We run a home-support service and lend equipment to older people, which we also maintain and repair.
We need a home assistant robot with a screen: it drives itself to a person for video calls and reminders, and it has no arms.

1. Volume is 1,000 a year. Aim for a built cost of 900 euros each, with tooling spread over three years.
2. It turns on the spot within a 400 mm circle.
3. It weighs no more than 9 kg, so that one person can carry it.
4. It has a portrait touch screen of at least 8 inches, with camera, microphones and speakers. The screen's middle reaches at least 900 mm above the floor.
5. The screen moves up and down under power by at least 150 mm, in 15 seconds or less. Lowered, the robot is at most 1,100 mm tall, to suit our van racks.
6. The screen tilts under power by at least 20 degrees each way. Height and tilt hold without power, and the screen feels firm when tapped.
7. It reaches 0.6 m/s on clear floor, never drives down a stair, and stops when its base touches furniture or feet.
8. It works on hard floors with sills up to 10 mm, and stands on a 5 degree ramp in any heading with the screen raised.
9. It runs 2.5 hours on a charge.
10. It charges on our existing dock: two upward spring pins 60 mm apart, working between 10 and 16 mm above the floor, 19 V and 3 A, with a 38 kHz infrared beacon. The same supply also comes with a 5.5 x 2.1 mm plug.
11. No moving gap at the screen's joint admits a 6 mm rod, and no cable shows outside.
12. It reports room temperature, humidity and carbon dioxide.
13. Our technicians change the battery or the main computer with hand tools, leaving the rest assembled.

# The design

**A tall thing on a small circle**

The brief wants a screen at 900 mm or more on a base that turns within 400 mm, so stability leads the layout. I take a round base of 350 mm with two driven wheels on its middle line, 230 mm apart, and a caster in front and behind. Moving the axle 60 mm back and dropping the rear caster would be cheaper, but the front would then sweep a radius of about 237 mm, a 473 mm circle. With the axle in the middle, the rubber band on the bumper sweeps 353 mm. Turning the base also aims the screen, so the mast needs no pan joint.

Weight goes low. A steel block of 132 x 56 x 12.7 mm, about 0.73 kg, lies on the chassis floor; the battery sits behind it, and a 3 mm steel plate carries the mast. With the front roller trailing, the nearest tipping line runs 82 mm from the middle. At my estimate of 6.7 kg, and with the centre of mass over the axle, a push of 66 N x 82 / 1,035 = 5 N at the head's middle is enough to tip the robot. Only a wider base or more weight would change that much, and the brief still leaves 47 mm and 2.3 kg. So wheels and casters must move out by 20 mm and ballast must bring the robot to 8.8 kg; with the tipping line at 96 mm it then takes 86 N x 96 / 1,035 = 8 N, to be tried with a push at the raised screen. The ballast is sized last, because the wider base, the brakes and a rear bumper take their share of that weight.

Four rigid supports would let a driven wheel hang on an uneven floor. So each wheel sits on an arm with 8 degrees of drop, pressed down by a spring. The robot's weight keeps the arms on their upper stops, so at rest the mast doesn't stand on the springs. The front caster is fixed in height; the rear one rides on a sprung arm.

**Driving, and stopping before the stairs**

At the 9 kg limit, a 5 degree ramp asks 9 x 9.81 x sin 5° = 7.7 N, or 0.13 N m at each 70 mm wheel. A brushless hub motor would do it quietly, but the cost aim points to a small brushed motor with moulded gears. Three stages of 12 to 44 teeth give 49.3 to 1. At 78% efficiency, 0.008 N m at the motor becomes 0.3 N m at the wheel, and 9,500 rpm becomes 0.7 m/s. The two cluster gears in each train are alike, and one lid fits both sides, which saves moulds; the price is acetal running on acetal in the middle mesh. The last mesh carries 0.9 N m / 17.6 mm = 51 N at peak. On 5.5 mm of face at module 0.8, with a form factor of 0.3, that is about 39 MPa in the acetal teeth: acceptable for short peaks, but its life needs testing. The axle is steel, in two ball bearings.

The caster rollers are 40 mm. A 20 mm roller would meet a 10 mm sill at its own axle height and couldn't climb it.

Four floor sensors look down at the front rim and two at the rear. The foremost see an edge 36 mm before the trailing front roller. From 0.3 m/s that needs 0.3² / (2 x 0.036) = 1.25 m/s² of braking; from 0.7 m/s it would need 6.8, which would throw the mast forward. So a ranging sensor behind the bumper's window watches the floor about 200 mm ahead of the roller. Only while it sees clear floor may the robot run at 0.7 m/s, which again asks about 1.2 m/s². The bumper covers the front half, moves 3.5 mm and presses three switches.

**Raising the screen**

A belt would lift quickly but needs a brake to hold without power. I choose a trapezoidal screw, 8 x 2 mm. At about 30% efficiency it can't be driven backward. The moving mast and head weigh about 1.8 kg, or 18 N; the 0.06 N m gearmotor gives 2π x 0.3 x 0.06 / 0.002 = 57 N, and 600 rpm gives 20 mm/s. Hall switches stop the travel 3 mm before rubber buffers, and a PTFE washer at each buffer keeps the nut from jamming.

The screw stands inside two aluminium tubes, 55 and 45 mm across. Steel tubes would put weight high up for strength I don't need. What matters is wobble: the slider and the top bush each have 0.2 mm of radial play, and their outer ends lie about 177 mm apart when raised, so the head's middle can move roughly 1.1 mm each way. Ribs inside the outer tube stop rotation and shelter the limit switches. The head's supply and data run in a coiled cord round the screw. Its eight turns of 4 mm pack into about 36 mm, and the lowest position leaves 41.

**Tilting it, and the gap in the hinge**

The head and fork weigh about 1.2 kg, with the head's middle 177 mm above the hinge. At 25 degrees that is 11.8 N x 0.177 x sin 25° = 0.9 N m. A 22 mm gearmotor gives 0.14 N m, and it is too long to lie across a 45 mm neck. So it stands in the tube and turns a second 2 mm screw. An acetal nut pulls a bronze link on a 12 mm crank. The shortest lever is 10.4 mm, which leaves 1.2 N m after friction. This screw holds without power too.

Any screw has play, and a tapped screen would find it. Two disc springs on the hinge pin therefore add about 0.3 N m of friction. The crank plates also fill the hinge's opening to within about 5 mm of the rim, and the widest slot left beside them is 12.7 − 7.25 = 5.45 mm. The leads pass between them, close to the axis.

**What 1,000 a year allows**

Shells, chassis and gears are injection moulded: ABS for the base, PC-ABS for the head. Printing would avoid moulds, but machine time and finishing return with every robot. Moulding asks for even walls of about 2.5 mm, draft, and rooms that open one way. Metal parts get no moulds, only an extrusion die for the ribbed outer tube: plates are laser-cut, and neck and socket are turned and milled from bar. The black face is laser-cut acrylic bonded to the display's bezel. Seven identical 608 bearings serve casters, lift and tilt. Display, camera, computer, motors and battery are bought.

The chassis is built first, with ballast, casters, wheel arms, sensors and base board. Bumper and top cover follow, then the mast plate and the finished lift. Deck, housing and cap must slide over the tubes before the head goes on. The battery comes last, from below. The air sensors sit in the housing behind a 5 mm hole, away from the head's computer.

**Against the brief**

The changes I call for aren't in the model that follows yet; all of them hold up its release.

- Cost: not costed; parts, assembly and a 3,000th of the tooling must be priced against the 900 euros before release. Brushed motors, shared gears and lids, common bearings and metal parts that need no tooling, but for the outer tube's die, serve it.
- Turning circle: met, 353 mm, 393 when widened.
- Mass: 6.7 kg estimated, 8.8 with more ballast, to be weighed.
- Screen and height: met, 8.9 inches, its middle at 1,027 mm. The head also holds the camera, four microphones and two speakers.
- Lift: met by calculation, 200 mm in 10 s; 994 mm tall when lowered. If the bellows takes 40 mm of the travel, 160 mm and a height of 1,034 mm still meet the brief.
- Tilt: met, 25 degrees each way. Holding without power follows from the screws; firmness under a tap is to be tested. The mast's 1.1 mm of play works against it, so slider and top bush need sprung pads that take it up.
- Speed: met by calculation, 0.7 m/s, and still met at the 0.6 that the stairs call for.
- Stairs: to be tested, above all with edges met at a slant. A caster that hasn't yet swung round leaves only 14 mm in front or 7 mm behind, so the controller holds 0.1 m/s for the first 80 mm after each change of direction; a stop then takes 0.1² / (2 x 1.25) = 0.004 m. My other stops leave at most 4 mm for the delay of sensors and drives. So 0.7 m/s must become 0.6, 0.3 become 0.25, and reverse 0.2; that leaves about 56, 11 and 13 mm, to be checked against the measured delay.
- Stopping on touch: to be tested in front. The switches cut the drives, but stopping from 0.3 m/s within the bumper's 3.5 mm would take 0.3² / (2 x 0.0035) = 13 m/s², more than the tyres can grip, so the robot pushes on: at 1.25 m/s² by about 36 mm, and from 0.7 m/s by 0.2 m. This stays open: it must slow to 0.1 m/s near furniture and feet, which takes sensors that watch the bumper's whole width. Touches toward the bumper's sides also need a test, because it slides only fore and aft; missed in reverse, where there is no bumper. I limit reverse to 0.25 m/s, which must become 0.2. The rear half needs a bumper with switches too, which costs another mould.
- Sills: the lowest point clears the floor by 12.8 mm. Climbing is to be tested; I estimate that the tyres need a grip of up to about 1, when both meet a sharp edge squarely at a crawl. Rubber may not give that on a dusty floor; then the robot must cross at a slant, one wheel at a time, or get larger wheels. That edge lies 24.5 mm ahead of the axle, so at 8.8 kg each wheel may need 86 N x 0.0245 / 2 = 1.1 N m, more than its peak of 0.9; motor drivers and gears must be raised to at least that. To keep the teeth at 39 MPa, the last mesh then needs 5.5 x 1.1 / 0.9 = 6.7 mm of face, and the gear case more depth.
- Ramp: to be tested. I estimate tipping at about 9 degrees in the worst heading, short of the 10 that household appliances must stand; widened, about 9 x 96 / 82 = 10.5, and more with the ballast laid low; a tilt to 10 must confirm it. The wheels have no brake, so the motors must keep the robot from rolling. They can't once the drives are cut, so each needs a spring-applied brake of at least 0.13 / 49.3 = 0.003 N m, and room for it. It may have at most twice that, which strains the balance like a 10 degree slope when the drives are cut at speed.
- Running time: 14.8 V x 4.4 Ah / 25 W = 2.6 h, to be tested at real use. The brakes draw power while released, and more ballast takes power to drive; 2.5 h leave only 1 W on average for both. Aged to 80%, the pack lasts just 2.1 h, so it needs cells of 3 Ah instead of 2.2: 14.8 x 6 x 0.8 / 25 = 2.8 h.
- Dock and plug: the sizes are met, with contacts 60 mm apart and 12.8 mm up, infrared receivers in the bumper, and a matching socket. Pins that stand 16 mm high would catch on a steep front edge of the bottom cover, whose underside is at 14 mm. So between the front screws this edge is a slope of 1 in 4, from 17.5 mm down to 14, and the contacts' edges are bevelled by 1 mm. Screw heads standing proud under the bumper, at 16.6 mm, would barely clear the pins; sunk 1.2 mm into the bumper's strip, they stay at 17.8. Docking is to be tested.
- Joint gap: missed at the rim. The slots beside the crank plates are at most 5.45 mm wide, but before and behind the plates the hinge's closing wedge lets a 6 mm rod in by about 5 mm. A rubber bellows round the hinge must close it; its drag must stay below the 1.2 − 0.9 = 0.3 N m that the tilt drive can spare, which is to be tried. Lowered, the hinge's cheeks come within 5 mm of the top bush, so the lift must stop higher to leave the bellows room.
- Cables: missed in one place. Every lead runs inside, but from the front a lead can be seen in the hinge, between the crank plates. The bellows hides it.
- Air readings: provided for; accuracy to be tested.
- Service: met. Six screws free the battery hatch, six more the head's rear shell.

Two more weak spots remain. The robot tips under a light push at the head, 8 N even when widened; the buyer must tell us what push it has to stand. And a wheel arm can't be changed from below: its clips are reached from above, after mast and top cover come off. The pivot pins need a fastening that opens from the wheel well.

design.py (build123d, millimetres) builds the pieces and their assembly, and ends with product, the parts list, where each made piece names the folder of its shop programs. Its other words: bodies: what moves as one, the first standing still; joins: how the copies of a body hold; joints: a tree, each at 0 in the pose drawn; stops: copies that meet at the end of a range; loops: pins that close a linkage; couples: gears, screws, belts and cables; followers: pushed along until they touch; rolls: how it runs on the floor; springs: their two ends; cables: drawn only; order: each copy with the way it comes from, and how far; show: about six seconds of the product at work; along: threaded on before the wire is fixed; yearly: how many are made in a year; spec: the ratings, loads, sizes and flows of such a product; drives: what moves each axis. Part 1 of 4:

FILE: design.py
import functools
import math

from build123d import *

# Home assistant robot: an oval screen head on a telescopic mast, on a round two-wheel base. It faces -y; +x is its left.

WALL, DRAFT, FINE_DRAFT = 2.5, 1, 0.5  # all mouldings
COVE, ROOT_R = WALL / 2, 0.6  # radii of the mouldings' inside corners: between walls, and at the roots of ribs
SHUT_OFF, GATE_SINK = 3, 0.8  # the lean of edges at which a mould's halves shut on each other; the recess for a gate's vestige
PILOT_22, PILOT_29 = 1.7, 2.3  # pilot holes for the 2.2 and 2.9 thread-forming screws
CLEAR_3, CLINCH_HOLE, TAP_ROOM = 3.4, 4.2, 2.5  # holes for M3 screws and clinch fasteners; drilled room under a blind thread

# Base: outer shells
BASE_R, SKIRT_Z, BASE_TOP, RIM_R = 175, 21, 88, 5
COVER_FRONT, BUMPER_END, BUMPER_TRAVEL = -5, -9, 3.5  # y of the two edges of the side seams
SEAM_BEVEL = 20  # of the walls' ends in these seams
BAND_Z, BAND_T, BAND_ANGLE = (40, 52), 2, 79
SLOT_W, SLOT_Z = 4, (53, 68)  # front infrared window
EYES = [(53, 66, 4), (53, 81, 3), (59, 63, 2.5)]  # side windows: angle from the front, height, diameter
DECK_A, DECK_R, DECK_Z, DECK_BACK = 146, 60, (89, 100), 64  # hexagon: distance of its sides, corner radius
DECK_SCREWS = [(s * x, y) for x, y in ((80, -122), (120, 54)) for s in (1, -1)]
DECK_SEAT, DECK_HOLE, DECK_BAY = 96, 126, 72.5  # the screws' seat; the deck's opening and its round tongue under the housing
CONSOLE_TOP, CONSOLE_BACK, CONSOLE_R = 137, 119, 40
LAMPS, BUTTON, USB, JACK = [(86, 97), (60, 86)], (79, 84), (33, 86), (47, 98)
ROCKER = (-60, 92)
CONSOLE_POSTS, CONSOLE_POST_Z = [(95, 78), (-95, 78), (0, 108)], 125

# Base: chassis
FLOOR = SKIRT_Z + WALL
CHASSIS_FRONT_R, TONGUE_A = 160, 138
WELL_X, WELL_Y, WELL_Z, WHEEL_BAY = (73, 104), (-101, 39), 73, 128.5
ROOF = WELL_Z + WALL
TUNNEL_Y, BAY_X, BAY_Y, BAY_Z = (-82, -50), 38.6, (20.4, 91.6), 55
MAST_POSTS = [(s * x, y) for x, y in ((82, -92), (88, 28)) for s in (1, -1)]
COVER_POSTS, COVER_POST_Z = [(s * x, y) for x, y in ((135, 72), (84, 132)) for s in (1, -1)], 76
BOARD_POSTS, BOARD_Z = [(s * x, y) for x, y in ((52, -55), (32, 44)) for s in (1, -1)], 65
HATCH_SCREWS = [(s * 56, y) for y in (-87.5, 32, 88) for s in (1, -1)]
HATCH_Z, HATCH_X, HATCH_Y = 14, 70, (-94, 97)
DOCK_X, DOCK_Y, DOCK_SLOPE = 45, -80, 4  # the bottom cover's slope for the dock's pins: half its width, its rear end, its length for each 1 of height
BALLAST, BALLAST_Y = (132, 56, 12.7), -15
BALLAST_SCREWS = [(s * 52, BALLAST_Y + y) for y in (-18, 18) for s in (1, -1)]
BATTERY, PAD, PAD_R = (76, 70, 36.5), (60, 40, 3), 4
CONTACT, CONTACT_AT, CONTACT_BEVEL = (30, 16, 1.21), [(30, -36), (-30, -36)], 1
CLIFF_R, CLIFF_ANGLES = 161, (17, 58, 160)  # at the rim, from the front on each side: 36 ahead of the front roller, 29 of the rear one in reverse
RANGER_Z = 58.5  # behind the front window; its lowest row of zones meets the floor 140 to 190 before the bumper, 200 or more before the roller
CLIFF, CLIFF_EAR, CLIFF_Z = (10, 22), 16, 31
STRIP_R, STRIP_Z, STRIP_SINK = (143, 170.5), (18.4, 20.9), 1.2  # its screws' heads are sunk that deep, clear of the dock's pins
STRIP_SCREW_R, STRIP_ANGLES = 166.5, (-78, -45, -10, 10, 45, 78)
RETURN_X, RETURN_Y, RETURN_PEG, RETURN_Z = 60, (-138, -112), 5, 24.3  # pockets of the bumper's springs
GUIDES, BUFFER_X = [(153.5, -24), (-153.5, -24)], (50, 100)
SWITCH_PRESSED = 7.7  # a lever's distance from its switch's holes at the stop; it trips at 8.8 +-0.8 and may go 1.2 further
MAST_CABLE, CONSOLE_CABLE, GROMMET_HOLE = (46, 0), (79, 99), 20

# Casters. The front one and the wheels carry the robot; the rear one rides on a sprung arm, which takes up tolerances and uneven floors
CASTERS, CASTER_D, CASTER_ROOF = [(0, -129), (0, 133)], 68, 47.5
ROLLER_D, ROLLER_W, TRAIL, CUP_RIM, CUP_TOP = 40, 16, 11, 25, 44
SWIVEL_Z, SWIVEL_SEAT, TOWER_D, STEM_D, BEARING_W = (53, 66), 21.91, 27, 8, 7  # two 608 bearings
ROLLER_PIN, PIVOT_PIN = (4, 27, (3.2, 11.25, 11.9)), (5, 46, (4, 20.75, 21.5))  # diameter, length, grooves for DIN 6799 clips: diameter, from, to
ROCK_TURN, ROCK_PIVOT, ROCK_Z, ROCK_TAIL, ROCK_W, ROCK = -15, 55, 60, 98, 34.2, (-1.5, 2.5)  # the arm: its heading, its pivot and spring from the caster, its swing up and down

# Wheel modules, in their own frame: x to the rear, z outward from the case's inner face
WHEEL_D, WHEEL_W, TRACK, RIM_D = 70, 21, 230, 62
AXLE_Z, MODULE_X, ARM, DROP = WHEEL_D / 2, 74, 90, 8
MODULE, SMALL, BIG, SHIFT = 0.8, 12, 44, 0.3  # three like spur stages, 49.3 to 1
STAGE = MODULE * (SMALL + BIG) / 2
CASE_R, CASE_TAIL, CASE_H, CASE_WALL = 21.5, 9, 24, 2
LID_SCREWS = [(x, s * y) for x, y in ((15, 18), (-70, 17.4)) for s in (1, -1)]
GEAR_W, PINION_W, ROTOR_D, ROTOR_FLAT, FIRST_GEAR_Z, SECOND_GEAR_Z, OUTPUT_Z = 5, 7, 2.3, 0.85, 4.5, 11, 17
WHEEL_Z = TRACK / 2 - WHEEL_W / 2 - MODULE_X
AXLE_D, AXLE_BODY, AXLE_SEAT, AXLE_ENDS, GEAR_FLAT, HUB_FLAT, HUB_Z = 6, 7.6, 12.91, (2.7, 44.2), 3.05, 2.3, (1, 14)
AXLE_THREAD, ROTOR_END = 8, 12
LUG_W, LUG_T, LUG_H, SPRING_Y, SPRING_PEG = 8, 4, 46.5, -12, 10
LUG_X, SPRING_X, PIVOT_X = MODULE_X + CASE_H - LUG_T / 2, MODULE_X + CASE_H - SPRING_PEG / 2, sum(WELL_X) / 2

# Housing
SLEEVE_D, SLEEVE_TOP, SLEEVE_WALL, SLEEVE_BORE, CAP_TOP = 143, 311, 2.2, 121.6, 315
AIR_HOLE, AIR_Z = 5, 272
SLEEVE_SCREW_R, SLEEVE_ANGLES = 66.8, (30, 150, 270)

# Lift frame and drive
PLATE_T, PILLAR_D, PILLAR_H, PILLAR_THREAD, PILLAR_CIRCLE, MOTOR_PLATE_D = 3.04, 12, 70, 11, 100, 119
MAST_PLATE_W, PLATE_TOP = 296, BASE_TOP + PLATE_T
MOTOR_FACE = PLATE_TOP + PILLAR_H
SOCKET_Z = MOTOR_FACE + PLATE_T
SOCKET_D, SOCKET_H, SOCKET_DEEP, CLAMP_D, CLAMP_H, SOCKET_CIRCLE = 62, 112, 60, 76, 16, 55
BELL_D, BELL_H, SEAT_Z, WINDOW_D, WINDOW_Z, SOCKET_THREAD = 48, 33, 35, 24, 18.5, 9
CLIP_GROOVE = (23, 1.1)  # DIN 472 circlip 22
SLIT_W, SLIT_Z, CLAMP_X, CLAMP_SEAT, CLAMP_NOTCH = 2.4, 72, 32.5, 7, 8
SOCKET_LEADS = [(-19, 0, 13), (0, 18.4, 11)]  # x, y, diameter: they pass the plugs of the coiled cord and the limit strip
SOCKET_DOWEL, SOCKET_DOWEL_ANGLES, TUBE_KEY, TUBE_KEY_Z = (3, 10), (90, 250), (4, 6), 4  # dowels that clock the socket on its plate and the outer tube in the socket
CORD_CLIP_ANGLE, CORD_CLIP_Z = 138, 44
LIFT_MOTOR_SCREWS = [(15.5 * math.cos(math.radians(a)), 15.5 * math.sin(math.radians(a)) - 7) for a in (30, 150, 210, 330)]
COUPLING_D, COUPLING_Z, COUPLING_SCREWS = 18, 7, (5, 18)
BRACKET_T, BRACKET_W, BRACKET_H, BRACKET_Y, BRACKET_FOOT, BRACKET_R = 1.52, 40, 120, 39.5, 17, 1.6
BRACKET_SCREWS, BRACKET_POSTS = [(12, 11.5), (-12, 11.5)], [(s * 14, z) for z in (40, 112) for s in (1, -1)]

# Mast
OUTER_D, INNER_D, TUBE_WALL, OUTER_L, COLLAR_H = 55, 45, 1.5, 416, 5
STROKE, LEAD, OVERRUN = 200, 2, 3  # the Hall switches trip that far before the buffers
LIFT_STOPS = (-STROKE, 2 * OVERRUN)
LIFT_ENDS = (LIFT_STOPS[0] + OVERRUN, LIFT_STOPS[1] - OVERRUN)
BUFFER_D, BUFFER_T, GLIDE_T = 16, 3, 1.6  # at each stop a rubber washer takes the rotor's swing and a PTFE washer keeps the nut from locking
OUTER_Z = SOCKET_Z + SOCKET_H - SOCKET_DEEP
OUTER_TOP = OUTER_Z + OUTER_L
OUTER_FOOT = 54.7  # turned, so that it fits the socket whatever the extrusion's size
BUSH_D, BUSH_L, BUSH_THREAD, BUSH_PITCH, BUSH_THREAD_L, BUSH_RELIEF = 52.2, 25, 53, 0.75, 9, 1.5  # the top bush screws in
KEY_X, KEY_Y, KEY_FLOOR = (4.2, 5.7), 23.3, 25.5  # ribs and channel inside the outer tube
NUT_Z, NUT_FLANGE, NUT_L, NUT_CIRCLE = 453.5, 3.5, 15, 16  # Tr8 x 2 flanged nut
FOOT_Z, FOOT_BAND, FOOT_H, FOOT_PEG, FOOT_ANGLES = NUT_Z + NUT_FLANGE, 14, 38, 26, (30, 150, 270)
MAGNET_D, MAGNET_Y, COIL_R, CORD_D, COIL_TURNS, CORD_X, FOOT_RIB = 10, 14, 16, 4, 8, -14, 12.6
INNER_Z, INNER_TOP = FOOT_Z + FOOT_BAND, 815
INNER_SEAT, INNER_SEAT_L = 42.4, (31, 40)  # both ends are bored, for the slider and the neck

# Neck, from the tilt axis
NECK_Z, TILT, CHEEK_R, TONGUE_W, FORK_X, ROOF_R, SHOULDER = 858, 25, 19, 23, (-12.7, 12.5), 8.7, 20.7
NECK_SEAM = INNER_TOP - NECK_Z
NECK_END = NECK_SEAM - 39
POCKET_W, POCKET_L, POCKET_R, POCKET_Z = 15.2, 40.6, 3.2, -18.6
CRANK, CRANK_R, CRANK_T, CRANK_SCREW, CRANK_SCREW_SEAT = 12, 18, 4.76, (2, 40.5), 12.5  # the two crank plates fill the hinge's gap: no slot is wider than 5.5
LINK_L, LINK_W, LINK_PIN = 29, 9, (4, 14)
TILT_Y, TILT_NUT_D, TILT_NUT_Z, TILT_NUT_SLOT, TILT_NUT_THREAD = 8, 15, (-25.5, 4.5), (5, -5.2), -6  # the nut from its pin; its slot's width and floor; its thread's end
WRIST_Z = -math.sqrt(LINK_L ** 2 - (CRANK - TILT_Y) ** 2)
TILT_SCREW_D, TILT_THREAD, TILT_SEAT, TILT_HUB, TILT_SET_SCREW = 8, (-40, -59), -63, (12, -79.5), -75.5  # square thread 8 x 2, on one 608 bearing
NECK_CABLE, NECK_PEGS, NECK_PEG_Z, NECK_PLUG = (-11.5, 14), (30, 150), -58, (-3.5, -13, 735)
TILT_PLATE_T, TILT_PLATE_SCREWS, TILT_MOTOR_CIRCLE, TILT_MOTOR_SHAFT = 1.9, [(14, -3), (-14, -3)], 17, 4
NECK_BUSH_D, KEY_HOLE, NECK_PEG_THREAD, TILT_PLATE_THREAD = 8, 4, 8.2, 7
NECK_SCREW_R, SUNK_HEAD = INNER_D / 2 - 0.3, 6.72  # ISO 10642 M3, sunk so that it passes the top bush
PIN_D, PIN_X, PIN_HEAD, PIN_PITCH, PIN_SLOT = 6, (-21, 18.5), 14, 1, (1.6, 2)
SHIM_T, DISC_T, DISC_CONE = 1, 0.5, 0.09  # DIN 2093 B 12.5 as fitted: 0.26 of its 0.35 is pressed out
POST_X, POST_Y, POST_WAY, POST_TOP, POST_SCREWS = (7.25, 16), (-6, 10), (-17.5, 18.5), 55, [(s * 11.5, z) for z in (33, 48) for s in (1, -1)]

# Head, in its own frame: y up from its middle, z toward the front
HEAD_A, HEAD_B, HEAD_Z, FACE_Z, FACE_T, HEAD_BACK, HEAD_EDGE, HEAD_WALL = 123, 156, 1035, 17, 3, -21, 5, 2.2
GLASS, GLASS_Y, BEZEL = (126, 204), -11, 6  # the display's bezel lies under the face
CAMERA_Y, LENSES, PROJECTOR = 111, [(-20, 13), (4, 9)], (35, 34, 15)  # x and diameter; x, width and height
FRAME_Z, FRAME_T = -POST_Y[0], 2.66
SHELL_SCREWS = [(s * x, y) for x, y in ((38, -127), (80, 45), (58, 108)) for s in (1, -1)]
DISPLAY_SCREWS = [(s * 57, GLASS_Y + y) for y in (-96, 96) for s in (1, -1)]
CAMERA_SCREWS, TIE_X, TIE_Z = [(-28, CAMERA_Y), (42, CAMERA_Y)], 6, 922
COMPUTER, COMPUTER_Y, COMPUTER_HOLES = (100, 72), 38, (93, 65)  # Pico-ITX
HEAD_BOARD, HEAD_BOARD_Y, HEAD_BOARD_HOLES = (96, 72), -52, (88, 64)
SPEAKERS, SPEAKER_Z, SPEAKER_PITCH = [(88, -15), (-88, -15)], -13.6, 33
SPEAKER_SEAL, FOAM_T, FOAM_GAP = (31, 37), 3, 2  # foam gaskets, squeezed by a third
MIC_BAR, MIC_Y, MIC_PINHOLE, MIC_PORTS, MIC_SCREWS = (70, 10), 131, 1, [(x, 0) for x in (-30, -10, 10, 30)], [(20, 0), (-20, 0)]  # the array listens through pinholes in the face

# Boards
BOARD_T, BASE_BOARD, BASE_BOARD_Y, RANGER_PLUG = 1.6, (120, 110), -5, (-33, -41)
POWER_BOARD, POWER_BOARD_Z, AIR_BOARD, AIR_BOARD_Z = (50, 84), 76, (40, 40), 98
LIMIT_STRIP, LIMIT_STRIP_Z, HALL_BEYOND = (8, 256, 0.8), 222, 9  # the Hall switches lie beyond the magnet's ends of travel, where its field crosses the strip with 15 mT
HALL_Y = [FOOT_Z + 1.5 + rise - LIMIT_STRIP_Z - LIMIT_STRIP[1] / 2 for rise in (LIFT_ENDS[0] - HALL_BEYOND, LIFT_ENDS[1] + HALL_BEYOND)]

ADD, CUT = Mode.ADD, Mode.SUBTRACT
UP = (Align.CENTER, Align.CENTER, Align.MIN)
MIDDLE = ((0, 0),)


def tan(angle):
    return math.tan(math.radians(angle))


def polar(r, angle):
    return r * math.cos(math.radians(angle)), r * math.sin(math.radians(angle))


def corners(size, at=(0, 0)):
    return [(at[0] + i * size[0] / 2, at[1] + j * size[1] / 2) for j in (-1, 1) for i in (1, -1)]


def radial(angle, z):
    """A plane through the upright axis at height z, whose own z points outward at that angle from +x."""
    return Plane((0, 0, z), x_dir=(0, 0, 1), z_dir=(*polar(1, angle), 0))


# Features that many pieces share; each works on the part that is being built

def rod(d, root, tip, at=MIDDLE, draft=0, mode=ADD, on=Plane.XY):
    """Bosses or holes from height root to tip; d holds at the tip, and draft widens the root."""
    wide, high = d + 2 * abs(tip - root) * tan(draft), abs(tip - root)
    with Locations(*[on.location * Pos(x, y, min(root, tip)) for x, y in at]):
        if draft:
            Cone(*((wide / 2, d / 2) if tip > root else (d / 2, wide / 2)), high, align=UP, mode=mode)
        else:
            Cylinder(d / 2, high, align=UP, mode=mode)


def prism(sketch, root, tip, draft=0, mode=ADD, on=Plane.XY):
    """A sketch raised from height root to tip, narrowing by the draft."""
    way = Vector(0, 0, abs(tip - root))
    solids = [Solid.extrude_taper(f if f.normal_at().Z > 0 else -f, way, draft) if draft else Solid.extrude(f, way) for f in sketch.faces()]
    add([(s if tip > root else s.mirror(Plane.XY)).moved(on.location * Pos(0, 0, root)) for s in solids], mode=mode)


def block(x, y, root, tip, draft=0, r=0, mode=ADD, on=Plane.XY):
    """A rib, pad or pocket between x and y, which hold at the tip; r rounds its corners."""
    more = abs(tip - root) * tan(draft)
    with BuildSketch(mode=Mode.PRIVATE) as plan:
        with Locations((sum(x) / 2, sum(y) / 2)):
            size = abs(x[1] - x[0]) + 2 * more, abs(y[1] - y[0]) + 2 * more
            RectangleRounded(*size, r + more) if r else Rectangle(*size)
    prism(plan.sketch, root, tip, draft, mode, on)


def top_edges(builder):
    return builder.faces().sort_by(Axis.Z)[-1].edges()


def inside_corners(builder):
    """The sharp hollow edges of the part as it stands."""
    normals = {}
    for face in builder.faces():
        for edge in face.edges():
            normals.setdefault(edge, []).append(face.normal_at(edge @ 0.5))
    return ShapeList(edge for edge, n in normals.items() if n[0].cross(n[-1]).dot(edge % 0.5) < -0.01)


def outline(points):
    with BuildSketch(mode=Mode.PRIVATE) as plan:
        Polygon(*points, align=None)
    return plan.sketch


def turned(profile, mode=ADD, rounds=()):
    """A profile of (radius, z) revolved about z; rounds: (index of a corner, its radius)."""
    with BuildSketch(Plane.XZ, mode=Mode.PRIVATE) as section:
        Polygon(*profile, align=None)
        for k, r in rounds:
            fillet(section.vertices().sort_by_distance((*profile[k], 0))[0], r)
    revolve(section.sketch.faces(), Axis.Z, mode=mode)


def hexagon(a, r, front=None, back=None):
    """The deck's hexagon, its sides a from the middle; cut off before y = front or behind y = back."""
    with BuildSketch(mode=Mode.PRIVATE) as plan:
        RegularPolygon(a, 6, major_radius=False)
        fillet(plan.vertices(), r)
        for y, side in ((front, Align.MAX), (back, Align.MIN)):
            if y is not None:
                with Locations((0, y)):
                    Rectangle(4 * a, 2 * a, align=(Align.CENTER, side), mode=CUT)
    return plan.sketch


def d_shape(d, flat, sides=(1,)):
    """A round with a flat toward +y, or one toward each side."""
    with BuildSketch(mode=Mode.PRIVATE) as plan:
        Circle(d / 2)
        with Locations(*[(0, s * (flat + d / 2)) for s in sides]):
            Rectangle(d, d, mode=CUT)
    return plan.sketch


def countersink(across, mouth, on):
    """A 90 degree cone, that wide at height mouth."""
    with Locations(on.location * Pos(0, 0, mouth - across / 2 + 1)):
        Cone(1, across / 2 + 1, across / 2, align=UP, mode=CUT)


@functools.cache
def teeth(module, count, shift=0.0, backlash=0.1):
    """Involute teeth of 20 degrees, one of them on +x."""
    r = module * count / 2
    base, tip, root = r * math.cos(math.radians(20)), r + module * (1 + shift), r - module * (1.25 - shift)
    involute = lambda at: math.degrees(math.tan(a := math.acos(min(base / at, 1))) - a)
    half = lambda at: math.degrees((math.pi * module / 2 + 2 * shift * module * tan(20) - backlash) / 2 / r) + involute(r) - involute(at)
    flank = [low := max(base, root), (2 * low + tip) / 3, tip]
    tooth = [Edge.make_three_point_arc(*[polar(at, s * half(at)) for at in flank]) for s in (-1, 1)]
    tooth += [Edge.make_line(polar(root, s * half(low)), polar(low, s * half(low))) for s in (-1, 1) if root < base]
    tooth += [Edge.make_line(polar(tip, -half(tip)), polar(tip, half(tip))), Edge.make_line(polar(root, half(low)), polar(root, 360 / count - half(low)))]
    return Face(Wire([edge.rotate(Axis.Z, 360 * k / count) for k in range(count) for edge in tooth]))


def towers(at, root, tip, grow, mode=ADD):
    """Hollow screw towers: the room for the screwdriver, grown by that much."""
    rod(7.5 + 2 * grow, root, tip - math.copysign(2 - grow, tip - root), at, DRAFT, mode)


# ---------------------------------------------------------------- Base

def lug_dropped(high):
    """y of the back of the arm's lug, that high above the pivot, when the wheel hangs."""
    return (LUG_W / 2 + high * math.sin(math.radians(DROP))) / math.cos(math.radians(DROP)) - ARM


BUMP_SWITCHES = [(80, -124, FLOOR, -1), (-80, -124, FLOOR, 1), (0, -153.5, CASTER_ROOF + WALL, -1)]  # x, y, seat, side of the lever's tip
DROP_SWITCHES = [(s * (LUG_X - 6.5), lug_dropped(LUG_H - 1) + SWITCH_PRESSED, ROOF, s) for s in (1, -1)]
STRIP_SCREWS = [polar(STRIP_SCREW_R, a - 90) for a in STRIP_ANGLES]
CLIFFS = [Location((*polar(CLIFF_R, s * a - 90), 0), (0, 0, s * (a - 90))) for a in CLIFF_ANGLES for s in (1, -1)]  # each lies along the rim
CLIFF_SCREWS = [tuple((cliff * Pos(0, CLIFF_EAR)).position)[:2] for cliff in CLIFFS]
WHEEL_SPRINGS = [(s * SPRING_X, SPRING_Y) for s in (1, -1)]
ROCKER_ARM = Location((*CASTERS[1], 0), (0, 0, ROCK_TURN))
PIVOTS = [Pos(s * PIVOT_X, -ARM, AXLE_Z) * Plane.YZ.location for s in (1, -1)] + [ROCKER_ARM * Pos(ROCK_PIVOT, 0, ROCK_Z) * Plane.XZ.location]
PIVOT_HOLE, PIVOT_FACE, TOWER_TOP = PIVOT_PIN[0] + 0.1, PIVOT_PIN[2][1] - 0.3, SWIVEL_Z[1] + BEARING_W
CASTER_WELL = CASTER_D + 3


def chassis_wells(grow, mode=ADD):
    """The rooms that open downward, grown by that much: wheel wells, motor tunnel, battery bay, caster sockets and pockets."""
    def room(x, y, roof, r=2, cove=COVE):
        with BuildPart(mode=Mode.PRIVATE) as well:
            block((x[0] - grow, x[1] + grow), (y[0] - grow, y[1] + grow), SKIRT_Z, roof + grow, DRAFT, r + grow)
            fillet(top_edges(well), cove + grow)
        add(well.part, mode=mode)
    more = grow + (WELL_Z + grow - SKIRT_Z) * tan(DRAFT)
    (inner, step, outer), (front, bay, back) = (WELL_X[0] - more, WELL_X[1] + more, WHEEL_BAY + more), (WELL_Y[0] - more, -WELL_Y[1] - more, WELL_Y[1] + more)
    with BuildPart(mode=Mode.PRIVATE) as wheel_well:
        with BuildSketch(mode=Mode.PRIVATE) as plan:
            Polygon((inner, front), (step, front), (step, bay), (outer, bay), (outer, back), (inner, back), align=None)
            nook, *others = plan.vertices().sort_by_distance((step, bay, 0))
            fillet(others, 2 + more)
            fillet(plan.vertices().sort_by_distance(nook)[0], 2 * WALL - more)
        prism(plan.sketch, SKIRT_Z, WELL_Z + grow, DRAFT)
        fillet(top_edges(wheel_well), COVE + grow)
    add([wheel_well.part, wheel_well.part.mirror(Plane.YZ)], mode=mode)
    for s in (1, -1):
        room((s * RETURN_X - 3.5, s * RETURN_X + 3.5), RETURN_Y, RETURN_Z + 3.6, 0.8, ROOT_R)
    room((-WELL_X[0] - 7, WELL_X[0] + 7), TUNNEL_Y, BAY_Z)
    room((-BAY_X, BAY_X), BAY_Y, BAY_Z, 1.5)
    with BuildPart(mode=Mode.PRIVATE) as caster_well:
        rod(CASTER_WELL + 2 * grow, SKIRT_Z, CASTER_ROOF + grow, draft=DRAFT)
        fillet(top_edges(caster_well), COVE + grow)
    with Locations(*CASTERS):
        add(caster_well.part, mode=mode)
    towers(COVER_POSTS, SKIRT_Z, COVER_POST_Z, grow * 0.8, mode)


def swivel_seats(at, mouth):
    """Seats for a caster's two bearings, on both sides of a shoulder; the lower one opens at height mouth."""
    rod(SWIVEL_SEAT, mouth, SWIVEL_Z[0] + BEARING_W, at, FINE_DRAFT, CUT)
    rod(SWIVEL_SEAT, TOWER_TOP, SWIVEL_Z[1], at, FINE_DRAFT, CUT)
    rod(19.2, SWIVEL_Z[1], SWIVEL_Z[0] + BEARING_W, at, FINE_DRAFT, CUT)


def make_chassis(drilled=True):
    arm = Plane(ROCKER_ARM)
    with BuildPart() as chassis:
        rod(2 * BASE_R, SKIRT_Z, FLOOR)
        chassis_wells(WALL)
        fillet(inside_corners(chassis).filter_by(lambda e: e.center().Z > FLOOR + COVE), COVE + 0.5)  # where the tunnel meets the wheel wells, and the battery bay the rear caster's well
        fillet(inside_corners(chassis), COVE)
        with BuildPart() as ribs:
            rod(2 * BASE_R, SKIRT_Z, FLOOR)
            for a in (20, 49, 131, 160):  # floor ribs
                block((116, 168), (-0.7, 0.7), FLOOR, FLOOR + 7, DRAFT, on=Plane.XY.rotated((0, 0, a)))
            rod(16, FLOOR, SWIVEL_Z[0] - (ROCK_TAIL + 8 - ROCK_PIVOT) * tan(-ROCK[0]), [(ROCK_TAIL, 0)], FINE_DRAFT, on=arm)  # holds the caster arm's spring, and stops its tail
            fillet(inside_corners(ribs), ROOT_R)
        with BuildPart() as cheeks:  # for the caster's arm
            rod(2 * BASE_R, SKIRT_Z, FLOOR)
            for s in (1, -1):
                block((28, ROCK_PIVOT + 8), (s * (ROCK_W / 2 + 0.3), s * PIVOT_FACE), FLOOR, ROCK_Z + 6, FINE_DRAFT, on=arm)
            block((ROCK_PIVOT + 2, ROCK_PIVOT + 3.6), (-ROCK_W / 2 - 1, ROCK_W / 2 + 1), FLOOR, CASTER_ROOF + WALL, FINE_DRAFT, on=arm)
            fillet(inside_corners(cheeks).filter_by(lambda e: abs((e % 0.5).Z) > 0.9), COVE + 0.5)
            fillet(inside_corners(cheeks).group_by(Axis.Z)[0], COVE)
        with BuildSketch(Plane.XY.offset(SKIRT_Z)):  # the floor's outline
            Circle(BASE_R - WALL - 0.3)
            with Locations((0, COVER_FRONT + 1)):
                Rectangle(2 * BASE_R, BASE_R, align=(Align.CENTER, Align.MAX), mode=CUT)
            Circle(CHASSIS_FRONT_R)
            with Locations(CASTERS[0]):
                Circle(CASTER_WELL / 2 + WALL + 0.3)
            with Locations(*[cliff * Pos(0, 3) for cliff in CLIFFS]):
                RectangleRounded(CLIFF[0] + 4, 2 * CLIFF_EAR, 4)
        extrude(amount=BASE_TOP, mode=Mode.INTERSECT)
        for s in (1, -1):  # buffers on which the bumper's wall stops
            with BuildSketch(Plane.XY.offset(SKIRT_Z)):
                with Locations((0, BUMPER_TRAVEL)):
                    Circle(BASE_R - WALL - 0.05)
                with Locations((s * sum(BUFFER_X) / 2, -BASE_R)):
                    Rectangle(BUFFER_X[1] - BUFFER_X[0], BASE_R, mode=Mode.INTERSECT)
            extrude(amount=WALL)
        for s in (1, -1):
            for way in (1, -1):  # pads for the wheels' pivot pins
                block((s * PIVOT_X + way * PIVOT_FACE, s * PIVOT_X + way * (PIVOT_FACE - 4)), (-ARM - 6, -ARM + 6), FLOOR, AXLE_Z + 6, DRAFT)
        rod(11.6, SWIVEL_Z[0], FLOOR, [(ROCK_TAIL, 0)], FINE_DRAFT, CUT, arm)
        rod(10, ROOF, BASE_TOP - WALL, MAST_POSTS, DRAFT)
        rod(6, BAY_Z + WALL, BOARD_Z, BOARD_POSTS, DRAFT)
        rod(6, FLOOR, FLOOR + 8, HATCH_SCREWS, DRAFT)
        rod(5, FLOOR, CLIFF_Z, CLIFF_SCREWS, DRAFT)
        with BuildPart() as tower:  # for the front caster's bearings
            rod(2 * TOWER_D, CASTER_ROOF, CASTER_ROOF + WALL, CASTERS[:1])
            rod(TOWER_D, CASTER_ROOF + WALL, TOWER_TOP, CASTERS[:1], FINE_DRAFT)
            fillet(inside_corners(tower), COVE)
        for x, y, seat, _ in BUMP_SWITCHES + DROP_SWITCHES:
            rod(2.2, seat, seat + 5, [(x - 4.75, y), (x + 4.75, y)])  # pegs that locate a 20 x 10 microswitch, bonded to its seat
        chassis_wells(0, CUT)
        swivel_seats(CASTERS[:1], CASTER_ROOF)
        rod(18, CASTER_ROOF, CASTER_ROOF + WALL, CASTERS[1:], mode=CUT)
        rod(10.8, WELL_Z, WELL_Z - 3, WHEEL_SPRINGS, DRAFT)  # seats of the wheel springs
        rod(7.4, WELL_Z - 3, WELL_Z, WHEEL_SPRINGS, DRAFT, CUT)
        for s in (1, -1):
            block((s * (WELL_X[0] - 1), s * (WELL_X[1] - 3.5)), (-1, 1), WELL_Z, AXLE_Z + CASE_R, FINE_DRAFT)  # the arm's upper stop
            block((s * LUG_X - 3, s * LUG_X + 3), (-ARM - 6, lug_dropped(ROOF - AXLE_Z)), WELL_Z, ROOF, mode=CUT)  # its back end is the lower stop
        rod(5, BASE_TOP - WALL - 9, BASE_TOP, MAST_POSTS, mode=CUT)  # M4 inserts
        rod(PILOT_29, BAY_Z + 1, BOARD_Z, BOARD_POSTS, mode=CUT)
        rod(PILOT_29, SKIRT_Z, FLOOR + 8, HATCH_SCREWS, mode=CUT)
        rod(PILOT_22, FLOOR - 1, CLIFF_Z, CLIFF_SCREWS, mode=CUT)
        rod(3.2, COVER_POST_Z - 3, COVER_POST_Z, COVER_POSTS, mode=CUT)
        rod(4.5, SKIRT_Z, FLOOR, BALLAST_SCREWS, mode=CUT)
        for cliff in CLIFFS:
            block((-CLIFF[0] / 2, CLIFF[0] / 2), (-CLIFF[1] / 2, CLIFF[1] / 2), SKIRT_Z, FLOOR, r=2, mode=CUT, on=Plane(cliff))
        for x, y in GUIDES:
            block((x - 2.2, x + 2.2), (y - 2, y + 2.5 + BUMPER_TRAVEL), SKIRT_Z, FLOOR, r=0.5, mode=CUT)  # the bumper's guides and its outer stop
        block((-22, 22), (TUNNEL_Y[0] + 1, TUNNEL_Y[1] - 14), BAY_Z - COVE, BAY_Z + WALL, r=3, mode=CUT)  # leads of motors and contacts
        block((-8, 8), (BAY_Y[1] - 20, BAY_Y[1] - 3), BAY_Z, BAY_Z + WALL, r=3, mode=CUT)  # battery lead
        if drilled:
            for pivot in PIVOTS:
                rod(PIVOT_HOLE, -PIVOT_FACE - 1, PIVOT_FACE + 1, mode=CUT, on=Plane(pivot))
    return chassis.part


def drum(inset, mode=ADD, low=SKIRT_Z):
    """The base's outer form, less that much all round."""
    r = lambda z: BASE_R - inset - (z - SKIRT_Z) * tan(DRAFT)
    top = BASE_TOP - inset
    turned([(0, low), (r(low), low), (r(top), top), (0, top)], mode, [(2, RIM_R - inset)])


def half_space(y, way, top=BASE_TOP + 1):
    """All that lies before (way -1) or behind (way 1) a seam at y, which leans for draft."""
    with BuildPart(mode=Mode.PRIVATE) as space:
        lean = lambda z: y + way * (z - BASE_TOP) * tan(FINE_DRAFT)
        prism(outline([(lean(-30), -30), (way * 260, -30), (way * 260, top), (lean(top), top)]), -260, 260, on=Plane.YZ)
    return space.part


def seam_x(z):
    """The line on which the mould's halves meet crosses the wall's end, from outside at the skirt to inside at the rim."""
    return BASE_R - 0.3 - (z - SKIRT_Z) * tan(SHUT_OFF)


def seam_bevels(y, way):
    """Outside that line the wall's ends at a seam are bevelled, so that the cavity draws off them."""
    for s in (1, -1):
        start, end = (Vector(s * seam_x(z), y + way * (z - BASE_TOP) * tan(FINE_DRAFT), z) for z in (SKIRT_Z - 1, BASE_TOP + 1))
        with BuildSketch(Plane(start), mode=Mode.PRIVATE) as wedge:
            Polygon((-s * WALL, way * WALL * tan(SEAM_BEVEL)), (2 * s * WALL, -2 * way * WALL * tan(SEAM_BEVEL)), (2 * s * WALL, way * WALL), align=None)
        extrude(wedge.sketch, (end - start).length, end - start, mode=CUT)


def make_top_cover():
    under = BASE_TOP - WALL
    with BuildPart() as cover:
        drum(0)
        drum(WALL, CUT)
        add(half_space(COVER_FRONT, -1), mode=CUT)
        seam_bevels(COVER_FRONT, -1)
        prism(hexagon(TONGUE_A, DECK_R - DECK_A + TONGUE_A, back=10), under, BASE_TOP)  # under the deck
        for x, reach in ((-108, 40), (-72, 115), (-36, 128), (0, 128), (36, 128), (72, 115), (108, 40)):  # rib grid
            block((x - 0.6, x + 0.6), (-reach, 60 if x == 0 else 120), under, under - 3, DRAFT)
        for y, reach in ((-108, 85), (-54, 116), (-18, 135), (54, 150), (120, 115)):
            block((-reach, reach), (y - 0.6, y + 0.6), under, under - 3, DRAFT)
        rod(6, under, COVER_POST_Z, COVER_POSTS, DRAFT)
        towers(CONSOLE_POSTS, under, CONSOLE_POST_Z, 2)
        towers(CONSOLE_POSTS, under, CONSOLE_POST_Z, 0, CUT)
        rod(3.2, CONSOLE_POST_Z - 3, CONSOLE_TOP, CONSOLE_POSTS, mode=CUT)
        rod(PILOT_29, COVER_POST_Z, under + 0.5, COVER_POSTS, mode=CUT)
        rod(4.5, under, BASE_TOP, MAST_POSTS + DECK_SCREWS, mode=CUT)
        with PolarLocations(PILLAR_CIRCLE / 2, 4, 45) as pillars:
            heads = [(p.position.X, p.position.Y) for p in pillars]
        rod(10, under - 4, BASE_TOP, heads, mode=CUT)
        rod(GROMMET_HOLE + 8, under - 4, BASE_TOP, [MAST_CABLE], mode=CUT)
        block((-62, 62), CONSOLE_CABLE, under - 4, BASE_TOP, r=5, mode=CUT)
    return cover.part


def front_window(mode=ADD):
    """The upright window in the middle of the bumper."""
    block((-SLOT_W / 2, SLOT_W / 2), SLOT_Z, BASE_R - 5, BASE_R + 30, r=SLOT_W / 2 - 0.01, mode=mode, on=Plane.XZ)


def make_bumper(drilled=True):
    under, ride = BASE_TOP - WALL, FLOOR + 0.4
    with BuildPart() as bumper:
        drum(WALL / 2)
        with BuildPart(mode=Mode.INTERSECT):  # what stands inside
            for a in STRIP_ANGLES:  # ribs that tie the bosses to the wall and ride on the chassis
                block((156.5 if abs(a) > 40 else STRIP_SCREW_R, BASE_R), (-0.55, 0.55), under + 1, ride, FINE_DRAFT, on=Plane.XY.rotated((0, 0, a - 90)))
            for x, y, seat, side in BUMP_SWITCHES:  # fingers that press the switches
                block((x + 6.5 * side - 0.6, x + 6.5 * side + 0.6), (-BASE_R, y - SWITCH_PRESSED - BUMPER_TRAVEL), under + 1, seat + 0.3, FINE_DRAFT)
        with BuildPart():
            drum(0)
            drum(WALL, CUT)
        fillet(inside_corners(bumper).filter_by(lambda e: e.length > WALL), ROOT_R)
        rod(4.6, under + 1, STRIP_Z[1], STRIP_SCREWS, FINE_DRAFT)
        add(half_space(BUMPER_END, 1), mode=CUT)
        seam_bevels(BUMPER_END, 1)
        prism(hexagon(TONGUE_A + BUMPER_TRAVEL, DECK_R - DECK_A + TONGUE_A + BUMPER_TRAVEL), under - 1, BASE_TOP, mode=CUT)  # this edge stops on the top cover, under the deck
        rod(PILOT_22, SKIRT_Z - 1, SKIRT_Z + 9, STRIP_SCREWS, mode=CUT)
        front_window(CUT)
        if drilled:
            for a, z, d in EYES:
                for s in (1, -1):
                    rod(d, BASE_R - 4.5, BASE_R, mode=CUT, on=radial(s * a - 90, z))
    return bumper.part


def make_bumper_band():
    r = lambda z: BASE_R - (z - SKIRT_Z) * tan(DRAFT)
    with BuildPart() as band:
        with BuildSketch(Plane.XZ.rotated((0, 0, -90 - BAND_ANGLE))) as section:
            Polygon(*[(r(z), z) for z in BAND_Z], *[(r(BAND_Z[0]) + BAND_T, z) for z in BAND_Z[::-1]], align=None)
            fillet(section.vertices().group_by(Axis.X)[-1], 1)
        revolve(axis=Axis.Z, revolution_arc=2 * BAND_ANGLE)
    return band.part


def make_bumper_strip():
    with BuildPart() as strip:
        with BuildSketch(Plane.XY.offset(STRIP_Z[0])):
            Circle(STRIP_R[1])
            Circle(STRIP_R[0], mode=CUT)
            with Locations((0, BUMPER_END - 6)):
                Rectangle(2 * BASE_R, 2 * BASE_R, align=(Align.CENTER, Align.MIN), mode=CUT)
            with Locations((0, CASTERS[0][1] - BUMPER_TRAVEL / 2)):
                Circle(CASTER_D / 2, mode=CUT)
            with Locations(*[(s * RETURN_X, sum(RETURN_Y) / 2) for s in (1, -1)]):
                RectangleRounded(13, RETURN_Y[1] - RETURN_Y[0] + 4, 3)  # tongues that shut the spring pockets
            with Locations(*STRIP_SCREWS):
                Circle(1.25, mode=CUT)
            with Locations(*CLIFFS[:4]):
                RectangleRounded(*CLIFF, 2, mode=CUT)
        extrude(amount=STRIP_Z[1] - STRIP_Z[0])
        rod(4.8, STRIP_Z[0], STRIP_Z[0] + STRIP_SINK, STRIP_SCREWS, DRAFT, CUT)
        for s in (1, -1):
            block((s * RETURN_X - 3, s * RETURN_X + 3), (RETURN_Y[0] + 1, RETURN_Y[0] + RETURN_PEG), STRIP_Z[1], RETURN_Z + 3.2, FINE_DRAFT)
        for x, y in GUIDES:
            block((x - 2, x + 2), (y - 2, y + 2), STRIP_Z[1], FLOOR, r=0.6)
    return strip.part


def hatch_tray(inset, mode=ADD):
    """The bottom cover's outer form, less that much."""
    block((inset - HATCH_X, HATCH_X - inset), (HATCH_Y[0] + inset, HATCH_Y[1] - inset), SKIRT_Z, HATCH_Z + inset, 3, 6 - inset, mode)


def hatch_wells(mode=ADD):
    rod(6.4, HATCH_Z, SKIRT_Z - 2.5, HATCH_SCREWS, DRAFT, mode)


def motor_notches(mode=ADD):
    """Room for the wheel motors to drop."""
    for s in (1, -1):
        block((s * (HATCH_X - 6), s * (HATCH_X + 0.9)), (TUNNEL_Y[0] + 1, TUNNEL_Y[1] - 1), SKIRT_Z, HATCH_Z + WALL, 3, mode=mode)


def dock_slope(grow, mode=ADD):
    """What the slope at the front edge takes off, grown by that much: the dock's pins slide in under it."""
    low, high = HATCH_Z - 1, SKIRT_Z + WALL
    edge = lambda z: DOCK_Y + DOCK_SLOPE * (HATCH_Z + grow - z)
    with BuildPart(mode=Mode.PRIVATE) as slope:
        prism(outline([(edge(low), low), (edge(high), high), (edge(high), low)]), -DOCK_X - 10, DOCK_X + 10, on=Plane.YZ)
        block((-DOCK_X - grow, DOCK_X + grow), (edge(high) - 1, edge(low) + 1), low - 1, high + 1, DRAFT, mode=Mode.INTERSECT)
    add(slope.part, mode=mode)


def make_bottom_cover():
    with BuildPart() as hatch:
        hatch_tray(0)
        with BuildPart(mode=CUT):
            hatch_tray(WALL)
            dock_slope(WALL, CUT)
        dock_slope(0, CUT)
        motor_notches(CUT)
        rod(10, HATCH_Z + WALL, SKIRT_Z, HATCH_SCREWS, DRAFT)
        hatch_wells(CUT)
        rod(3.2, HATCH_Z, SKIRT_Z, HATCH_SCREWS + CONTACT_AT, mode=CUT)
    return hatch.part


def make_contact():
    with BuildPart() as contact:
        block((-CONTACT[0] / 2, CONTACT[0] / 2), (-CONTACT[1] / 2, CONTACT[1] / 2), 0, CONTACT[2], r=4)
        chamfer(contact.faces().sort_by(Axis.Z)[0].edges(), CONTACT_BEVEL)  # the dock's pins slide over it
        rod(3, 0, CONTACT[2], mode=CUT)
    return contact.part


def make_ballast():
    with BuildPart() as ballast:
        block((-BALLAST[0] / 2, BALLAST[0] / 2), (-BALLAST[1] / 2, BALLAST[1] / 2), 0, BALLAST[2], r=6)
        rod(4, 0, BALLAST[2], [(x, y - BALLAST_Y) for x, y in BALLAST_SCREWS], mode=CUT)
    return ballast.part


def make_battery_pad():
    with BuildPart() as pad:
        block((-PAD[0] / 2, PAD[0] / 2), (-PAD[1] / 2, PAD[1] / 2), 0, PAD[2], r=PAD_R)
    return pad.part


def deck_form(inset, mode=ADD, cove=0):
    with BuildPart(mode=Mode.PRIVATE) as plate:
        prism(hexagon(DECK_A - inset, DECK_R - inset, back=DECK_BACK - inset), DECK_Z[0], DECK_Z[1] - inset, DRAFT)
        if cove:
            fillet(top_edges(plate), cove)
    with BuildPart(mode=Mode.PRIVATE) as tongue:
        rod(2 * (DECK_BAY - inset), DECK_Z[0], DECK_Z[1] - inset, draft=DRAFT)
        if cove:
            fillet(top_edges(tongue), cove)
    add([plate.part, tongue.part], mode=mode)


def deck_wells(mode=ADD):
    rod(6.2, DECK_Z[1], DECK_SEAT, DECK_SCREWS, DRAFT, mode)


SLEEVE_SCREWS = [polar(SLEEVE_SCREW_R, a) for a in SLEEVE_ANGLES]
DECK_GATE, DECK_GATE_D = polar(SLEEVE_SCREW_R, 250), 7  # where the deck's sprue is cut off, under the housing
PILLARS = [polar(PILLAR_CIRCLE / 2, a) for a in (45, 135, 225, 315)]
SOCKET_SCREWS = [polar(SOCKET_CIRCLE / 2, a) for a in (45, 135, 225, 315)]
SOCKET_DOWELS = [polar(SOCKET_CIRCLE / 2, a) for a in SOCKET_DOWEL_ANGLES]


def make_deck():
    under = DECK_Z[1] - WALL
    with BuildPart() as deck:
        deck_form(0)
        fillet([e for e in deck.faces().sort_by(Axis.Z)[-1].edges() if e.center().Y < DECK_BACK - 2], 2)
        deck_form(WALL, CUT, COVE)
        for a in (0, 180, 210, 250, 290, 330):  # ribs that stand on the mast plate
            block((72, 130), (-0.6, 0.6), under, PLATE_TOP, DRAFT, on=Plane.XY.rotated((0, 0, a)))
        fillet(inside_corners(deck).filter_by_position(Axis.Z, under - 0.1, under + 0.1), ROOT_R)
        rod(9, under, PLATE_TOP, DECK_SCREWS, DRAFT)
        deck_wells(CUT)
        rod(3.4, DECK_Z[0], DECK_Z[1], DECK_SCREWS, mode=CUT)
        rod(3.2, under, DECK_Z[1], SLEEVE_SCREWS, mode=CUT)
        rod(DECK_HOLE, under, DECK_Z[1], mode=CUT)
    return deck.part


def console_form(inset, mode=ADD, cove=0):
    """The rear of the deck's hexagon, raised: its back slopes, and its front is hollowed round the housing."""
    plans = []
    for z, side, front, back, r in ((BASE_TOP, DECK_A, DECK_BACK + 0.7, DECK_A, DECK_R), (CONSOLE_TOP - inset, DECK_A - 2, DECK_BACK + 2.2, CONSOLE_BACK, CONSOLE_R)):
        reach = lambda y: (side - inset - y / 2) / math.cos(math.radians(30))
        ys = front + inset, back - inset * (1.15 if z == BASE_TOP else 0.6)
        with BuildSketch(Plane.XY.offset(z), mode=Mode.PRIVATE) as plan:
            Polygon((-reach(ys[0]), ys[0]), (reach(ys[0]), ys[0]), (reach(ys[1]), ys[1]), (-reach(ys[1]), ys[1]), align=None)
            fillet(plan.vertices().group_by(Axis.Y)[-1], r - inset)
            fillet(plan.vertices().group_by(Axis.Y)[0], 4 - inset)
        plans.append(plan.sketch.face())
    with BuildPart(mode=Mode.PRIVATE) as form:
        loft(plans, ruled=True)
        if not inset:
            fillet(form.faces().sort_by(Axis.Z)[-1].edges(), 3)
        rod(2 * (DECK_BAY + 0.7 + inset), CONSOLE_TOP + 1, BASE_TOP, draft=DRAFT, mode=CUT)
        if cove:
            fillet(top_edges(form), cove)
    add(form.part, mode=mode)


def make_console():
    under = CONSOLE_TOP - WALL
    with BuildPart() as console:
        console_form(0)
        console_form(WALL, CUT, COVE)
        rod(6, under, CONSOLE_POST_Z, CONSOLE_POSTS, DRAFT)
        rod(8, under, under - 4, LAMPS, DRAFT)
        rod(PILOT_29, CONSOLE_POST_Z, under + 0.5, CONSOLE_POSTS, mode=CUT)
        rod(5.15, under - 4, CONSOLE_TOP, LAMPS, mode=CUT)
        rod(8.2, under, CONSOLE_TOP, [BUTTON, JACK], mode=CUT)
        block((USB[0] - 7.5, USB[0] + 7.5), (USB[1] - 3.5, USB[1] + 3.5), under, CONSOLE_TOP, mode=CUT)  # USB A socket
        block((ROCKER[0] - 9.6, ROCKER[0] + 9.6), (ROCKER[1] - 6.5, ROCKER[1] + 6.5), under, CONSOLE_TOP, mode=CUT)  # 21 x 15 rocker
    return console.part


def sleeve_r(z):
    return SLEEVE_D / 2 + (z - DECK_Z[1]) * tan(FINE_DRAFT)  # it widens upward for draft


CAP_BEAD, CAP_CATCH, CAP_TABS = SLEEVE_TOP - 9, 0.65, (30, 44)  # height and depth of the catch, y of the tabs


def make_sleeve(drilled=True):
    low, inner = DECK_Z[1], lambda z: sleeve_r(z) - SLEEVE_WALL
    with BuildPart() as sleeve:
        turned([(SLEEVE_BORE / 2, low - 2), (DECK_HOLE / 2 - 0.9, low - 2), (DECK_HOLE / 2 - 0.8, low), (sleeve_r(low), low), (sleeve_r(SLEEVE_TOP), SLEEVE_TOP),
                (inner(SLEEVE_TOP), SLEEVE_TOP), (inner(CAP_BEAD) - CAP_CATCH, CAP_BEAD + 1.2), (inner(CAP_BEAD), CAP_BEAD),  # bead that the cap snaps under
                (inner(low + WALL), low + WALL), (SLEEVE_BORE / 2 + 0.1, low + WALL)], rounds=[(2, ROOT_R), (8, COVE)])
        rod(6, low + WALL, low + 9, SLEEVE_SCREWS, DRAFT)
        rod(PILOT_29, low, low + 9, SLEEVE_SCREWS, mode=CUT)
        rod(DECK_GATE_D, low, low + GATE_SINK, [DECK_GATE], DRAFT, CUT)  # room for the vestige of the deck's sprue
        if drilled:
            rod(AIR_HOLE, SLEEVE_D / 2 - 4, SLEEVE_D, mode=CUT, on=radial(-90, AIR_Z))
    return sleeve.part


def make_cap():
    r, lip, under = sleeve_r(SLEEVE_TOP), sleeve_r(CAP_BEAD) - SLEEVE_WALL - CAP_CATCH - 0.05, CAP_TOP - WALL
    with BuildPart() as cap:
        turned([(OUTER_D / 2 + 0.4, CAP_TOP), (r - 0.1, CAP_TOP), (r, SLEEVE_TOP + 0.8), (r - 1, SLEEVE_TOP + 0.8), (r - 1, SLEEVE_TOP),
                (lip - 1.5, SLEEVE_TOP), (lip - 1.6, under), (OUTER_D / 2 + 0.3, under)], rounds=[(1, 1)])
        for s in (1, -1):  # four snap tabs; their backs slope, so that the cap can be prised off with about 80 N
            with BuildPart():
                turned([(lip, SLEEVE_TOP), (lip, CAP_BEAD + 1.2), (lip + CAP_CATCH, CAP_BEAD), (lip + CAP_CATCH - 0.02, CAP_BEAD - 0.5), (lip - 0.2, CAP_BEAD - 3), (lip - 1.3, CAP_BEAD - 3), (lip - 1.5, SLEEVE_TOP)])
                block((-r, r), [s * y for y in CAP_TABS], SLEEVE_TOP, CAP_BEAD - 3, DRAFT, mode=Mode.INTERSECT)
    return cap.part


# ---------------------------------------------------------------- Casters

def cup_form(inset, mode=ADD):
    turned([(0, CUP_RIM), (CASTER_D / 2 - inset, CUP_RIM), (CASTER_D / 2 - inset - 0.3, CUP_TOP - inset), (0, CUP_TOP - inset)], mode, [(2, 4 - inset)])


def make_caster_cup(drilled=True):
    with BuildPart() as cup:
        cup_form(0)
        cup_form(WALL, CUT)
        for s in (1, -1):  # cheeks
            x = (s * (ROLLER_W / 2 + 0.6), s * (ROLLER_W / 2 + 3))
            block(x, (3.4 - CASTER_D / 2, CASTER_D / 2 - 3.4), CUP_TOP - WALL + 0.4, CUP_RIM, FINE_DRAFT)
            block(x, (TRAIL - 7, TRAIL + 7), CUP_RIM, ROLLER_D / 2 - 5, FINE_DRAFT)
        rod(14, CUP_TOP, SWIVEL_Z[0] - 1, draft=DRAFT)
        rod(11.5, SWIVEL_Z[0] - 1, SWIVEL_Z[0])  # bears on the lower bearing's inner ring
        rod(STEM_D - 0.6, SWIVEL_Z[0], CUP_TOP - WALL, draft=FINE_DRAFT, mode=CUT)
        if drilled:
            rod(STEM_D, CUP_TOP - WALL, SWIVEL_Z[0], mode=CUT)
            rod(ROLLER_PIN[0] + 0.1, -ROLLER_W, ROLLER_W, [(TRAIL, ROLLER_D / 2)], mode=CUT, on=Plane.YZ)
    return cup.part


def roller_hollows(mode=ADD):
    for s in (1, -1):
        turned([(4.5, s * ROLLER_W / 2), (ROLLER_D / 2 - 3.6, s * ROLLER_W / 2), (ROLLER_D / 2 - 3.9, s * 1.3), (4.7, s * 1.3)], mode, [(2, COVE), (3, COVE)])


def make_caster_roller():
    bore = ROLLER_PIN[0] / 2 + 0.1
    with BuildPart() as roller:
        with BuildSketch(Plane.XZ):
            with BuildLine():
                crown = ThreePointArc((ROLLER_D / 2 - 1.5, -ROLLER_W / 2), (ROLLER_D / 2, 0), (ROLLER_D / 2 - 1.5, ROLLER_W / 2))
                Polyline(crown @ 1, (bore, ROLLER_W / 2), (bore, -ROLLER_W / 2), crown @ 0)
            make_face()
        revolve(axis=Axis.Z)
        roller_hollows(CUT)
    return roller.part

def grooved_pin(d, long, groove):
    floor, near, far = groove
    with BuildPart() as pin:
        rod(d, -long / 2, long / 2)
        chamfer(pin.edges().filter_by(GeomType.CIRCLE), 0.3)
        for s in (1, -1):
            turned([(floor / 2, s * near), (d, s * near), (d, s * far), (floor / 2, s * far)], CUT)
    return pin.part


def make_roller_pin():
    return grooved_pin(*ROLLER_PIN)


def make_pivot_pin():
    return grooved_pin(*PIVOT_PIN)


STEM_HEAD, STEM_GROOVE, STEM_R, STEM_SEAT_R = CUP_TOP - WALL, TOWER_TOP + 0.1, STEM_D / 2 - 0.01, STEM_D / 2 + 0.04  # pressed into the cup; it slides into the bearings, and its clip keeps it
STEM = [(0, STEM_HEAD - 1.5), (5.5, STEM_HEAD - 1.5), (5.5, STEM_HEAD), (STEM_SEAT_R, STEM_HEAD), (STEM_SEAT_R, SWIVEL_Z[0] - 0.8), (STEM_R, SWIVEL_Z[0] - 0.5), (STEM_R, STEM_GROOVE), (3, STEM_GROOVE),
        (3, STEM_GROOVE + 0.75), (STEM_R, STEM_GROOVE + 0.75), (STEM_R, STEM_GROOVE + 2.5), (STEM_R - 0.5, STEM_GROOVE + 3), (0, STEM_GROOVE + 3)]  # groove for a DIN 6799 clip 6


def make_caster_stem():
    with BuildPart() as stem:
        turned(STEM)
    return stem.part


def arm_outline(inset):
    """From the caster's tower, widest at the pivot, to the round tail."""
    side = [(0, 11 - inset), (ROCK_PIVOT - 7, ROCK_W / 2 - inset), (ROCK_PIVOT + 7, ROCK_W / 2 - inset), (ROCK_TAIL, 8 - inset)]
    with BuildSketch(mode=Mode.PRIVATE) as plan:
        with BuildLine():
            Polyline(*side[::-1], *[(x, -y) for x, y in side])
            ThreePointArc((ROCK_TAIL, inset - 8), (ROCK_TAIL + 8 - inset, 0), side[-1])
        make_face()
    return plan.sketch


def make_caster_arm(drilled=True):
    """A ribbed tray. The spring under its tail presses the caster down with 11 N; the tower and the tail stop on the chassis."""
    low = SWIVEL_Z[0]
    with BuildPart() as arm:
        prism(arm_outline(0), low, TOWER_TOP, FINE_DRAFT)
        prism(arm_outline(2.2), TOWER_TOP, low + WALL, FINE_DRAFT, CUT)
        fillet(inside_corners(arm).group_by(Axis.Z)[0], COVE)
        with BuildPart() as ribs:  # crossed, against twist
            block((13, 50), (-14, 14), low, low + WALL)
            for a in (36, -36):
                block((-19.5, 19.5), (-0.7, 0.7), low + WALL, TOWER_TOP, FINE_DRAFT, on=Plane(Location((31.5, 0, 0), (0, 0, a))))
            fillet(inside_corners(ribs), ROOT_R)
            prism(arm_outline(0.5), low, TOWER_TOP, mode=Mode.INTERSECT)
        prism(outline([(ROCK_PIVOT + 7, TOWER_TOP), (ROCK_TAIL + 9, low + 6), (ROCK_TAIL + 9, TOWER_TOP)]), -ROCK_W, ROCK_W, mode=CUT, on=Plane.XZ)
        rod(TOWER_D - 0.4, low, TOWER_TOP, draft=FINE_DRAFT)
        rod(7.8, low, low - 3, [(ROCK_TAIL, 0)], DRAFT)
        rod(4.6, low - 3, low, [(ROCK_TAIL, 0)], DRAFT, CUT)
        swivel_seats(MIDDLE, low)
        if drilled:
            rod(PIVOT_HOLE, -ROCK_W, ROCK_W, [(ROCK_PIVOT, ROCK_Z)], mode=CUT, on=Plane.XZ)
    return arm.part


# ---------------------------------------------------------------- Wheel modules

GEAR_PINS = [(-STAGE, 0), (-2 * STAGE, 0)]
MOTOR_AT, PIVOT_AT = (-3 * STAGE, 0), (-ARM, 0)
WHEEL_MOTOR_SCREWS = [(MOTOR_AT[0], 8), (MOTOR_AT[0], -8)]


def case_outline(inset):
    """Round the three wheels of the train, and tapering to the pivot."""
    r, tail = CASE_R - inset, CASE_TAIL - inset
    a = 90 + math.degrees(math.asin((CASE_R - CASE_TAIL) / (ARM - 2 * STAGE)))
    on = lambda x, radius, angle: (x + polar(radius, angle)[0], polar(radius, angle)[1])
    with BuildSketch(mode=Mode.PRIVATE) as plan:
        with BuildLine():
            ThreePointArc((0, -r), (r, 0), (0, r))
            ThreePointArc(on(-ARM, tail, a), (-ARM - tail, 0), on(-ARM, tail, -a))
            for s in (1, -1):
                Line((0, s * r), (-2 * STAGE, s * r))
                ThreePointArc(*[on(-2 * STAGE, r, s * t) for t in (90, (90 + a) / 2, a)])
                Line(on(-2 * STAGE, r, s * a), on(-ARM, tail, s * a))
        make_face()
    return plan.sketch
